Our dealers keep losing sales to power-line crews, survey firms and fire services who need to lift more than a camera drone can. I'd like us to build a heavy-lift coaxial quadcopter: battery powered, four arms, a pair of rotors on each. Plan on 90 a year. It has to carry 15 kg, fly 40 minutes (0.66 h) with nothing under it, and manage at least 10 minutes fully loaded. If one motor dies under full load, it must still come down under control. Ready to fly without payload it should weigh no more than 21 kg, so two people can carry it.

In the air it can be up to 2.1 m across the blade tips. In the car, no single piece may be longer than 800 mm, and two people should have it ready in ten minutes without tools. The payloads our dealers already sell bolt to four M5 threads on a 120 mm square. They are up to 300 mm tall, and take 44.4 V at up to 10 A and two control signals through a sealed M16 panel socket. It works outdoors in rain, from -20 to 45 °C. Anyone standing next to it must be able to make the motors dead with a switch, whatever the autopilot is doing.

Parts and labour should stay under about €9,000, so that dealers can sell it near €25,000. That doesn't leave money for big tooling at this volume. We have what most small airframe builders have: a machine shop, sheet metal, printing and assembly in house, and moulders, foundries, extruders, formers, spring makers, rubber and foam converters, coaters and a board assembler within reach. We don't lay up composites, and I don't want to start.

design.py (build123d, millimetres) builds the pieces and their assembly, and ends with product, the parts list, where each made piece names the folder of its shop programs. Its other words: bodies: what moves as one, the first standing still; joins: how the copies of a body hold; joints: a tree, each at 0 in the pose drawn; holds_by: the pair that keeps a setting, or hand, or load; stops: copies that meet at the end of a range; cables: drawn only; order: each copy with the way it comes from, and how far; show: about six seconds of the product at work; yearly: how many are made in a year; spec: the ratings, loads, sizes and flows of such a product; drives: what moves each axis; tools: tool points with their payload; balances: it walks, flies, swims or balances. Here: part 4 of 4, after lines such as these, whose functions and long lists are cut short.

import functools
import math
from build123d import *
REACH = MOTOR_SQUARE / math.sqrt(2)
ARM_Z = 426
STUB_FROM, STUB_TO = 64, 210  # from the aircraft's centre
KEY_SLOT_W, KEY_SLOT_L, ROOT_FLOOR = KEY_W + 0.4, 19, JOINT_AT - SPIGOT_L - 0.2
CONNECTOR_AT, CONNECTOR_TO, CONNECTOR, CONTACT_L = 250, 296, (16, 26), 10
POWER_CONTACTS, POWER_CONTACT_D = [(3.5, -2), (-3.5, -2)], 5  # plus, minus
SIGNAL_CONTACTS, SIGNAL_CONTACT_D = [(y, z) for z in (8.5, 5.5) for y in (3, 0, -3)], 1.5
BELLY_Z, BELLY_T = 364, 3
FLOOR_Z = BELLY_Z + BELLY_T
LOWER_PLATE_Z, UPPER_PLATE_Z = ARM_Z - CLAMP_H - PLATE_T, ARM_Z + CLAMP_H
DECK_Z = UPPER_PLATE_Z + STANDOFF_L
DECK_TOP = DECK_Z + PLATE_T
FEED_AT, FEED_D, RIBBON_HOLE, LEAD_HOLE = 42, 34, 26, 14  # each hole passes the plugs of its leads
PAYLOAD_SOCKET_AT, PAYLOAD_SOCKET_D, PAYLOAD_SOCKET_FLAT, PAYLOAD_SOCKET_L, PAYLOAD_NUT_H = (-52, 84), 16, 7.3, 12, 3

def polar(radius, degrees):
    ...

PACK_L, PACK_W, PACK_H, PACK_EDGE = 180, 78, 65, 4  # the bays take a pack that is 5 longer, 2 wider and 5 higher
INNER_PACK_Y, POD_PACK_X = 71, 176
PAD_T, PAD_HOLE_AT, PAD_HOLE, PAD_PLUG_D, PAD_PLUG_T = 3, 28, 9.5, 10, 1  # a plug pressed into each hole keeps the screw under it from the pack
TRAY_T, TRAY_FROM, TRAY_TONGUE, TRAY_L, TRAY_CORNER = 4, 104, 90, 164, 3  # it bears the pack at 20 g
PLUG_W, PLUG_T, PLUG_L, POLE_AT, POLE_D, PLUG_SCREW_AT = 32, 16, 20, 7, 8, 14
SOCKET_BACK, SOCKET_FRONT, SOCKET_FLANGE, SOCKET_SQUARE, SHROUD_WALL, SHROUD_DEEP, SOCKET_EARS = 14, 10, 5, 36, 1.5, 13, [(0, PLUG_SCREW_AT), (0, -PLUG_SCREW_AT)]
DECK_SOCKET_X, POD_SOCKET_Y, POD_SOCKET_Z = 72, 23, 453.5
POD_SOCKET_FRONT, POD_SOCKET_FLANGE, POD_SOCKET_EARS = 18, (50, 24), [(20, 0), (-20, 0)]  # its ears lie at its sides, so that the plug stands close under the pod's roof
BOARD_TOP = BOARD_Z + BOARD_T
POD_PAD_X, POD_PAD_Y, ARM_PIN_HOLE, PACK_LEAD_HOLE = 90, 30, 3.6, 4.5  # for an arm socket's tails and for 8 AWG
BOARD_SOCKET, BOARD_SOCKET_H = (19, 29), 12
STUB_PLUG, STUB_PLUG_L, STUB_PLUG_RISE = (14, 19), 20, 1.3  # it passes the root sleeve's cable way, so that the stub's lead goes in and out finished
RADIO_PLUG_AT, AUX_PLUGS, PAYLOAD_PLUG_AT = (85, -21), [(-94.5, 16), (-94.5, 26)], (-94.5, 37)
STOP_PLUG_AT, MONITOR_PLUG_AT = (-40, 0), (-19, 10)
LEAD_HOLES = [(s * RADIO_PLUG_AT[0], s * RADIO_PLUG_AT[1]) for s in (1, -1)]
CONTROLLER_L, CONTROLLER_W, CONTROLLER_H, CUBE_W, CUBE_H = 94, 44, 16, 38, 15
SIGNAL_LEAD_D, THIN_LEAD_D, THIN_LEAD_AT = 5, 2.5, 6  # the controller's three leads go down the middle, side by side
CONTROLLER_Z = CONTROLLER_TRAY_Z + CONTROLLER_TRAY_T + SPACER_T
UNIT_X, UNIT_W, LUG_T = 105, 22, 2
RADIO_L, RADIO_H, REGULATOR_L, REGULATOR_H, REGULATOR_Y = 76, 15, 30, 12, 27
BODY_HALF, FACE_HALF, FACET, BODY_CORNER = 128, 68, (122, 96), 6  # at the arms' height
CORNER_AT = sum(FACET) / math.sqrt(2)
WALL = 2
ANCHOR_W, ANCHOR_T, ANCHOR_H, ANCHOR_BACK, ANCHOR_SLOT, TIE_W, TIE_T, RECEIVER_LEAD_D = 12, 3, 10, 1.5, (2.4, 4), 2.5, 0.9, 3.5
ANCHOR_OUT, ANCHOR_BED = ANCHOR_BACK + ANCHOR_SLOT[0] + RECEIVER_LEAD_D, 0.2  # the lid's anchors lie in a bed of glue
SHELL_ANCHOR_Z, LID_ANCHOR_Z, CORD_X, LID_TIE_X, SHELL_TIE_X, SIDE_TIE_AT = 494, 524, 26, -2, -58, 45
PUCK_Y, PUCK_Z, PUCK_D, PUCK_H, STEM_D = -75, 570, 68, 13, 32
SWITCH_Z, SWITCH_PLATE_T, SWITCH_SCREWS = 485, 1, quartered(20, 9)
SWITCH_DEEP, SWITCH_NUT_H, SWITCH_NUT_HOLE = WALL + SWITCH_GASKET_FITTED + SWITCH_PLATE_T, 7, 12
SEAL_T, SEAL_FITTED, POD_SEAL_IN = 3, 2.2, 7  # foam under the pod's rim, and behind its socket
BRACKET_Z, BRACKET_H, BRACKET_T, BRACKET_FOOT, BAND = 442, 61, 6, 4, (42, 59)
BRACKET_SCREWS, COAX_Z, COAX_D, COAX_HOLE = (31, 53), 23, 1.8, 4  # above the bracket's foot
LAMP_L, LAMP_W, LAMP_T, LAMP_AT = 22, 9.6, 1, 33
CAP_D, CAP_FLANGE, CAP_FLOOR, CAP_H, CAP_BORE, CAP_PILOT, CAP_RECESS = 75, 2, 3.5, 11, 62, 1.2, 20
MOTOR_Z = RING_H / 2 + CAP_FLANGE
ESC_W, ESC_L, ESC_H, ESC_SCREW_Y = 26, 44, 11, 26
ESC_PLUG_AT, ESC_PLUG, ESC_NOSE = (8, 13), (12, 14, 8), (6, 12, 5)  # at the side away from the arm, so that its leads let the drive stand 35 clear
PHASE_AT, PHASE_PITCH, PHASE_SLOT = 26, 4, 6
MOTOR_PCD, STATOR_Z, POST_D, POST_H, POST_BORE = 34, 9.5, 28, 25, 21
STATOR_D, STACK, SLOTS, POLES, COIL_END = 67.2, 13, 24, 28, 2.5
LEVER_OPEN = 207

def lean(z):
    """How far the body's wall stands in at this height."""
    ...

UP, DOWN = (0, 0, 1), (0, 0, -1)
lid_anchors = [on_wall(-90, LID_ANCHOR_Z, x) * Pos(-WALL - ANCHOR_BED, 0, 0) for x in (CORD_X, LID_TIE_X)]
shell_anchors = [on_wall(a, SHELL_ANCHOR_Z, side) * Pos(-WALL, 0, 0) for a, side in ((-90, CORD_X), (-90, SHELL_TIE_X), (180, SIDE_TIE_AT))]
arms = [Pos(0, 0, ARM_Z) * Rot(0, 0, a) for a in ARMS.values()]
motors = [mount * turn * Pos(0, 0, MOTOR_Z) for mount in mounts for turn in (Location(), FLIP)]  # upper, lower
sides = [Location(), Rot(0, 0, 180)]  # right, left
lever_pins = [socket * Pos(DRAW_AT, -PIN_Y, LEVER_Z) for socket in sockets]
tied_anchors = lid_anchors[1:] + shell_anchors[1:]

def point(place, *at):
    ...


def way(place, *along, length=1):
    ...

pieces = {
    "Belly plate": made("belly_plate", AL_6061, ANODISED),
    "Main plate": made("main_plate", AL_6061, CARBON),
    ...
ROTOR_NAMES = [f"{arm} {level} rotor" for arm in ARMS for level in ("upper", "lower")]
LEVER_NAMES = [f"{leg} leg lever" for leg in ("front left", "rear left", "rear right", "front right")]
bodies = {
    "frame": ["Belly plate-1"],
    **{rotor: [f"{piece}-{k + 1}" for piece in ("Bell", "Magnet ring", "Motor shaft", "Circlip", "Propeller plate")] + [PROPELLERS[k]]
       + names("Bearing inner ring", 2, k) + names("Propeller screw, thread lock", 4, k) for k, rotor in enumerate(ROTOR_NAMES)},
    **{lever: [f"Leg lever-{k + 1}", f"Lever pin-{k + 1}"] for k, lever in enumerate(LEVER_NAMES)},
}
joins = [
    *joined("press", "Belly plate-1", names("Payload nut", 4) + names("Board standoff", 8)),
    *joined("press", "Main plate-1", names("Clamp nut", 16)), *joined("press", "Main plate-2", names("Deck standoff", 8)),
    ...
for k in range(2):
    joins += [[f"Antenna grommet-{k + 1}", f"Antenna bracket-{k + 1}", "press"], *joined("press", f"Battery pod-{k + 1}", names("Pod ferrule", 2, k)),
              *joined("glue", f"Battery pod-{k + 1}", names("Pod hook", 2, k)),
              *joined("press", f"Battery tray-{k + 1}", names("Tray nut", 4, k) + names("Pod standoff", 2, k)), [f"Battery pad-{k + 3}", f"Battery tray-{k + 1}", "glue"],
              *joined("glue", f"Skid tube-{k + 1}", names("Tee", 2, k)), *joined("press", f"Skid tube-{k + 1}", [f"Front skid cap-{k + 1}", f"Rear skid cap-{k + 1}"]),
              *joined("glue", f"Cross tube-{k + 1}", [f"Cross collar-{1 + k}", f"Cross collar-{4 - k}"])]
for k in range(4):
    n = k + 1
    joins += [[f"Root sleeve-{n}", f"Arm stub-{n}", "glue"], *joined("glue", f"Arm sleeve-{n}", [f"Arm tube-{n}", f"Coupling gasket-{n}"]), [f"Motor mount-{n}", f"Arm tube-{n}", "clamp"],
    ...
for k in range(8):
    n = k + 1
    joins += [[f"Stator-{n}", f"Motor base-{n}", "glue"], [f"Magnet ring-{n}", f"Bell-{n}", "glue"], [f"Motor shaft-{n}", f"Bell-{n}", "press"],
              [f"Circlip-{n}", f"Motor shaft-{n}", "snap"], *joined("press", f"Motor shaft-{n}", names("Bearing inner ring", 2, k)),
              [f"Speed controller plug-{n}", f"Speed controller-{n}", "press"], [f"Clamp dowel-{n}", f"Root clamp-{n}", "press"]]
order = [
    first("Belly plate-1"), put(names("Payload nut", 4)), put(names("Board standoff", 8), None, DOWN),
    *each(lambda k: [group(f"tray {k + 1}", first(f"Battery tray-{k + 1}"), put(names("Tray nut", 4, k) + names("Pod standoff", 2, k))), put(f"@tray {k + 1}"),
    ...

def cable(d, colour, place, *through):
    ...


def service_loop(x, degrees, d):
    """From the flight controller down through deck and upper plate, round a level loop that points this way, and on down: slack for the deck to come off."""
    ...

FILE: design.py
# Supply rails and what they feed
#   44.4 V, 360 A peak, 125 A in a loaded hover: two strings of two 6S packs, 8 AWG to the distribution board, with a shunt in each string
#     each stub: a 10 AWG pair from its plug on the board to the arm connector (90 A peak); beyond it a 12 AWG pair to each speed controller's plug (60 A, 100 A peak)
#     each motor: three 14 AWG phase leads from its speed controller (45 A peak), which senses the rotor from the windings and brakes it
#     payload: a 10 A fuse (behind the belly's fuse cover, like the regulators' two) and a 16 AWG pair to the socket in the belly, with two outputs of the flight controller and their return
#   12 V, 1 A: the board's converter; the radio, and through a resistor for each arm, which holds a short to 0.1 A, the four lamps
#   5.3 V, 3 A: two regulators, each on its own fuse, plug and lead, each to its own inlet of the flight controller, which feeds the satellite receiver
#   signals: eight throttles and the current and voltage readings in one lead from the flight controller to the board, then a five-core lead to each arm
#   stop: a transistor on the board, fed from the bus, grounds all eight throttle lines whatever the controller does, and lets go only while a loop through the arming switch is closed;
#     a plug that is off, or a lead that is cut or grounded, means stop. Each pole has a loop of its own (14 V, 2 mA), on a four-way plug that fits no other socket, so that one broken core doesn't
#     stop the rotors in flight. A monitor lead tells the controller of both loops and of the grounded line, and it arms only after it has seen all three change.
#     The battery plugs isolate the aircraft, and the packs are charged outside it
# The battery sockets' leads are soldered to the board on the bench, and go in and come out with it. All other leads have keyed, latching plugs, and those
# of the board are plugged in before the lower plate goes on. Small plugs and the packs' balance leads aren't drawn
OUT, IN, LEFT, RIGHT = (1, 0, 0), (-1, 0, 0), (0, 1, 0), (0, -1, 0)
POLES_OF_A_PAIR = ((1, "red"), (-1, "black"))
HERE, POD_PACK_TOP = Location(), FLOOR_Z + TRAY_T + PAD_T + PACK_H
STUB_PLUG_TOP, ESC_PLUG_Z = BOARD_TOP + BOARD_SOCKET_H + STUB_PLUG_L - ARM_Z, MOTOR_Z - CAP_FLOOR - ESC_H - ESC_PLUG[2] / 2
cables = []
for arm in arms:
    for (y, z), d, colour in zip([*POWER_CONTACTS, SIGNAL_CONTACTS[4]], (5.5, 5.5, 3.5), ("red", "black", "grey")):
        cables.append(cable(d, colour, arm, ((ROOT_FLOOR, y, z), IN), ((STUB_FROM - 3, y, z), IN), ((FEED_AT - z, y, STUB_PLUG_TOP), DOWN)))
    for level in (1, -1):
        for y, d, colour in ((4.4, 4, "red"), (-4.4, 4, "black"), (0, 2, "white")):
            cables.append(cable(d, colour, arm, ((CONNECTOR_TO, y * level, 3.5 * level), OUT), ((REACH - CAP_BORE / 2, y * level, 3.5 * level), OUT),
                                ((REACH + ESC_PLUG_AT[0] - ESC_PLUG[0] / 2, (ESC_PLUG_AT[1] + y) * level, ESC_PLUG_Z * level), OUT)))
    cables.append(cable(2, "grey", arm, ((CONNECTOR_TO, 0, 0), OUT), ((REACH + LAMP_AT - LAMP_T, 0, 0), OUT)))
for motor in motors:
    for y, colour in ((-PHASE_PITCH, "red"), (0, "yellow"), (PHASE_PITCH, "blue")):
        cables.append(cable(3.3, colour, motor, ((ESC_W / 2, y, -12), OUT), ((PHASE_AT - 10, y, -12), OUT), ((PHASE_AT, y, -2), UP), ((PHASE_AT, y, STATOR_Z - COIL_END), UP)))
for side in sides:
    for s, colour in POLES_OF_A_PAIR:
        x, y, plug, pod_plug = DECK_SOCKET_X + s * POLE_AT, POD_SOCKET_Y + s * POLE_AT, SOCKET_FRONT + PLUG_L, POD_SOCKET_FRONT + PLUG_L
        face, bend, wall = PACK_W / 2 - INNER_PACK_Y, 20 + (s + 1) * POLE_AT, BODY_HALF - lean(POD_SOCKET_Z) - WALL - SEAL_FITTED
        cables += [
            cable(6.5, colour, side, ((x, face, UPPER_PLATE_Z + plug - face), LEFT), ((x, 0, UPPER_PLATE_Z + plug), DOWN)),
            cable(6.5, colour, side, ((x, 0, UPPER_PLATE_Z - SOCKET_BACK), DOWN), ((x + 10, 0, LOWER_PLATE_Z + 2), DOWN), ((x, 0, BOARD_TOP), DOWN)),  # bowed, to reach the bay
            cable(6.5, colour, side, ((wall + pod_plug + bend, -84, POD_PACK_TOP), (0, 4, 3)), ((wall + pod_plug + bend, -50, POD_SOCKET_Z), LEFT),
                  ((wall + pod_plug + bend, y - bend, POD_SOCKET_Z), LEFT), ((wall + pod_plug, y, POD_SOCKET_Z), IN)),
            cable(6.5, colour, side, ((wall + POD_SOCKET_FRONT - SOCKET_FRONT - SOCKET_BACK, y, POD_SOCKET_Z), IN), ((POD_PAD_X + 5, y, POD_SOCKET_Z - 24), DOWN),
                  ((POD_PAD_X, POD_PAD_Y + s * POLE_AT, BOARD_TOP), DOWN))]
    cables.append(cable(3, "grey", side, ((UNIT_X - UNIT_W / 2, 14, DECK_Z + 10), IN), ((70, 18, DECK_Z + 8), IN), ((CONTROLLER_L / 2, 14, CONTROLLER_Z + 6), IN)))
ARCH_R = (UNIT_X - RADIO_PLUG_AT[0]) / 2  # a lead arches from the deck's hole over to its unit
COAX, SWITCH_BACK, (BAY_X, BAY_Y) = BRACKET_Z + COAX_Z, SWITCH_DEEP + 15 + lean(SWITCH_Z) - BODY_HALF, LEAD_HOLES[1]
(TIE_1, TIE_2, TIE_3), (CORD_TOP, CORD_FOOT) = ([point(place, x, 0, z) for place in places] for places, x, z in (
    (tied_anchors, RECEIVER_LEAD_D / 2 - ANCHOR_OUT, ANCHOR_T + RECEIVER_LEAD_D / 2), ((lid_anchors[0], shell_anchors[0]), -ANCHOR_BACK - ANCHOR_SLOT[0] / 2, ANCHOR_T / 2)))
cables += [
    cable(3, "red", HERE, ((*RADIO_PLUG_AT, BOARD_TOP), UP), ((*RADIO_PLUG_AT, DECK_TOP + RADIO_H), UP), ((UNIT_X - ARCH_R, RADIO_PLUG_AT[1], DECK_TOP + RADIO_H + ARCH_R), OUT),
          ((UNIT_X, RADIO_PLUG_AT[1], DECK_TOP + RADIO_H), DOWN)),
    cable(3, "red", HERE, ((*AUX_PLUGS[1], BOARD_TOP), UP), ((BAY_X, BAY_Y + 3, UPPER_PLATE_Z - 10), UP), ((BAY_X, BAY_Y + 3, DECK_TOP + REGULATOR_H), UP),
          ((ARCH_R - UNIT_X, BAY_Y + 3, DECK_TOP + REGULATOR_H + ARCH_R), IN), ((-UNIT_X, BAY_Y + 3, DECK_TOP + REGULATOR_H), DOWN)),
    cable(3, "red", HERE, ((*AUX_PLUGS[0], BOARD_TOP), UP), ((BAY_X, BAY_Y, UPPER_PLATE_Z - 10), UP), ((BAY_X, BAY_Y, DECK_TOP + 8), UP), ((-92, 4, 483), (-1, -2, 0)), ((-102, -15, 483), (-1, -2, 0)),
          ((-UNIT_X, -REGULATOR_Y, DECK_TOP + REGULATOR_H), DOWN)),
    cable(3, "grey", HERE, ((UNIT_W / 2 - UNIT_X, 14, DECK_Z + 10), OUT), ((-70, 14, DECK_Z + 8), OUT), ((-CONTROLLER_L / 2, 14, CONTROLLER_Z + 6), OUT)),
    cable(SIGNAL_LEAD_D, "grey", HERE, *service_loop(0, 90, SIGNAL_LEAD_D), ((0, 0, BOARD_TOP), DOWN)),
    cable(THIN_LEAD_D, "grey", HERE, *service_loop(THIN_LEAD_AT, 0, THIN_LEAD_D), ((THIN_LEAD_AT, 0, LOWER_PLATE_Z + 2), DOWN),
          ((3, 14, 390), LEFT), ((0, 60, 390), LEFT), ((-33, 84, 392), IN), ((PAYLOAD_SOCKET_AT[0] + 4, PAYLOAD_SOCKET_AT[1], BELLY_Z + PAYLOAD_SOCKET_L), DOWN)),
    cable(5, "red", HERE, ((*PAYLOAD_PLUG_AT, BOARD_TOP), UP), ((-73, 61, 396), (1, 1, 0)), ((*PAYLOAD_SOCKET_AT, BELLY_Z + PAYLOAD_SOCKET_L), DOWN)),
    # The stop loops, and their monitor lead
    cable(3, "black", HERE, ((SWITCH_BACK, 0, SWITCH_Z), OUT), ((BAY_X - 3.5, BAY_Y, DECK_TOP + 8), DOWN), ((BAY_X - 3.5, BAY_Y, UPPER_PLATE_Z - 10), DOWN), ((BAY_X - 2, BAY_Y - 6, LOWER_PLATE_Z + 2), DOWN), ((-74, 12, 392), OUT),
          ((-52, 0, 392), OUT), ((*STOP_PLUG_AT, BOARD_TOP), DOWN)),
    cable(THIN_LEAD_D, "grey", HERE, *service_loop(-THIN_LEAD_AT, 180, THIN_LEAD_D), ((-THIN_LEAD_AT, 0, LOWER_PLATE_Z + 2), DOWN), ((*MONITOR_PLUG_AT, BOARD_TOP), DOWN)),
    # The lid's tether, 110 of nylon cord knotted in two anchors, and the receiver's lead with a loop of 160 between its first two ties
    cable(2, "orange", HERE, (CORD_TOP, DOWN), ((CORD_X - 3, -119, 512), DOWN), ((CORD_X - 14, -119, 474), DOWN), ((CORD_X - 7, -119, 465), OUT), ((CORD_X, -120, 474), UP), (CORD_FOOT, UP)),
    cable(RECEIVER_LEAD_D, "black", HERE, ((0, PUCK_Y, PUCK_Z), DOWN), ((0, PUCK_Y, PUCK_Z - 12), DOWN), ((11, -83, 543), (3, -3, -1)), ((20, -103, 535), (0, -3, -1)),
          ((5, *TIE_1[1:]), IN), (TIE_1, IN),
          ((-8, *TIE_1[1:]), IN), ((-20, -119, 516), DOWN), ((-20, -119.5, 461), DOWN), ((-31, -119.5, 450), IN), ((-42, -119.5, 461), UP), ((-42, -119, 488), UP),
          ((-53, *TIE_2[1:]), IN), (TIE_2, IN), ((-98, -110, TIE_2[2]), (-3, 2, 0)), ((TIE_3[0], -62, TIE_3[2]), LEFT), (TIE_3, LEFT), ((-100, -22, 506), OUT),
          ((-48, -9, 512), OUT), ((-33, -9, CONTROLLER_Z + CONTROLLER_H - 1), DOWN)),
    cable(COAX_D, "black", HERE, ((*polar(CORNER_AT + 6.6, -45), COAX), (-1, 1, 0)), ((*polar(CORNER_AT - 3.5, -45), COAX), (-1, 1, 0)),
          ((101, -92, COAX + 1), LEFT), ((UNIT_X, -RADIO_L / 2, COAX + 4), LEFT)),
    cable(COAX_D, "black", HERE, ((*polar(CORNER_AT + 6.6, 135), COAX), (1, -1, 0)), ((*polar(CORNER_AT - 3.5, 135), COAX), (1, -1, 0)), ((-101, 92, COAX + 1), RIGHT),
          ((-101, 42, 486), RIGHT), ((-86, 27, 486), OUT), ((UNIT_X - 11, 27, 486), OUT), ((UNIT_X, 27, DECK_TOP + RADIO_H), DOWN)),
]


def spin(turns, seconds):
    """All rotors: the upper ones turn clockwise from above, the lower ones against them."""
    return {"move": {rotor: 360 * turns * (1 if k % 2 else -1) for k, rotor in enumerate(ROTOR_NAMES)}, "seconds": seconds, "steady": True}


product = {
    "name": "Heavy-lift coaxial quadcopter drone",
    "yearly": 90,
    "pieces": pieces,
    "bodies": bodies,
    "joins": joins,
    "joints": [
        *[{"name": rotor, "type": "hinge", "on": "frame", "moves": rotor, "at": point(motors[k], 0, 0, POST_H / 2), "axis": [0, 0, 1]} for k, rotor in enumerate(ROTOR_NAMES)],
        *[{"name": lever, "type": "hinge", "on": "frame", "moves": lever, "at": point(lever_pins[k], 0, 0, 0), "axis": way(lever_pins[k], *UP), "range": [0, LEVER_OPEN],
           "holds_by": [f"Leg lever-{k + 1}", f"Lever washer-{2 * k + 1}"]} for k, lever in enumerate(LEVER_NAMES)]],
    "stops": [{"joint": lever, "at": 0, "between": [f"Leg lever-{k + 1}", f"Leg socket-{k + 1}"]} for k, lever in enumerate(LEVER_NAMES)],
    # The speed is that of a motor without its propeller; with it, it reaches the spec's rpm
    "drives": [{"joint": rotor, "by": [f"Stator-{k + 1}", f"Magnet ring-{k + 1}"], "rated": 2.2, "peak": 3.2, "speed": 36000, "brake": False} for k, rotor in enumerate(ROTOR_NAMES)],
    "tools": [{"on": "Belly plate-1", "at": [0, 0, BELLY_Z], "payload_kg": 15}],
    "balances": True,
    "cables": cables,
    "order": order,
    "show": [{"light": True, "seconds": 0.5}, spin(1, 1.5), spin(4, 1.5), spin(12, 2), spin(13, 1)],
    # Wet is rain from above: lid, pods and couplings are sealed, and the board is varnished; belly and pods drain below, and the motors at base or bell
    "spec": {"grams": 19000, "volts": 44.4, "watts": 2100, "run_hours": 0.66, "use": "outdoor, wet", "celsius": [-20, 45], "rpm": 5000},
}
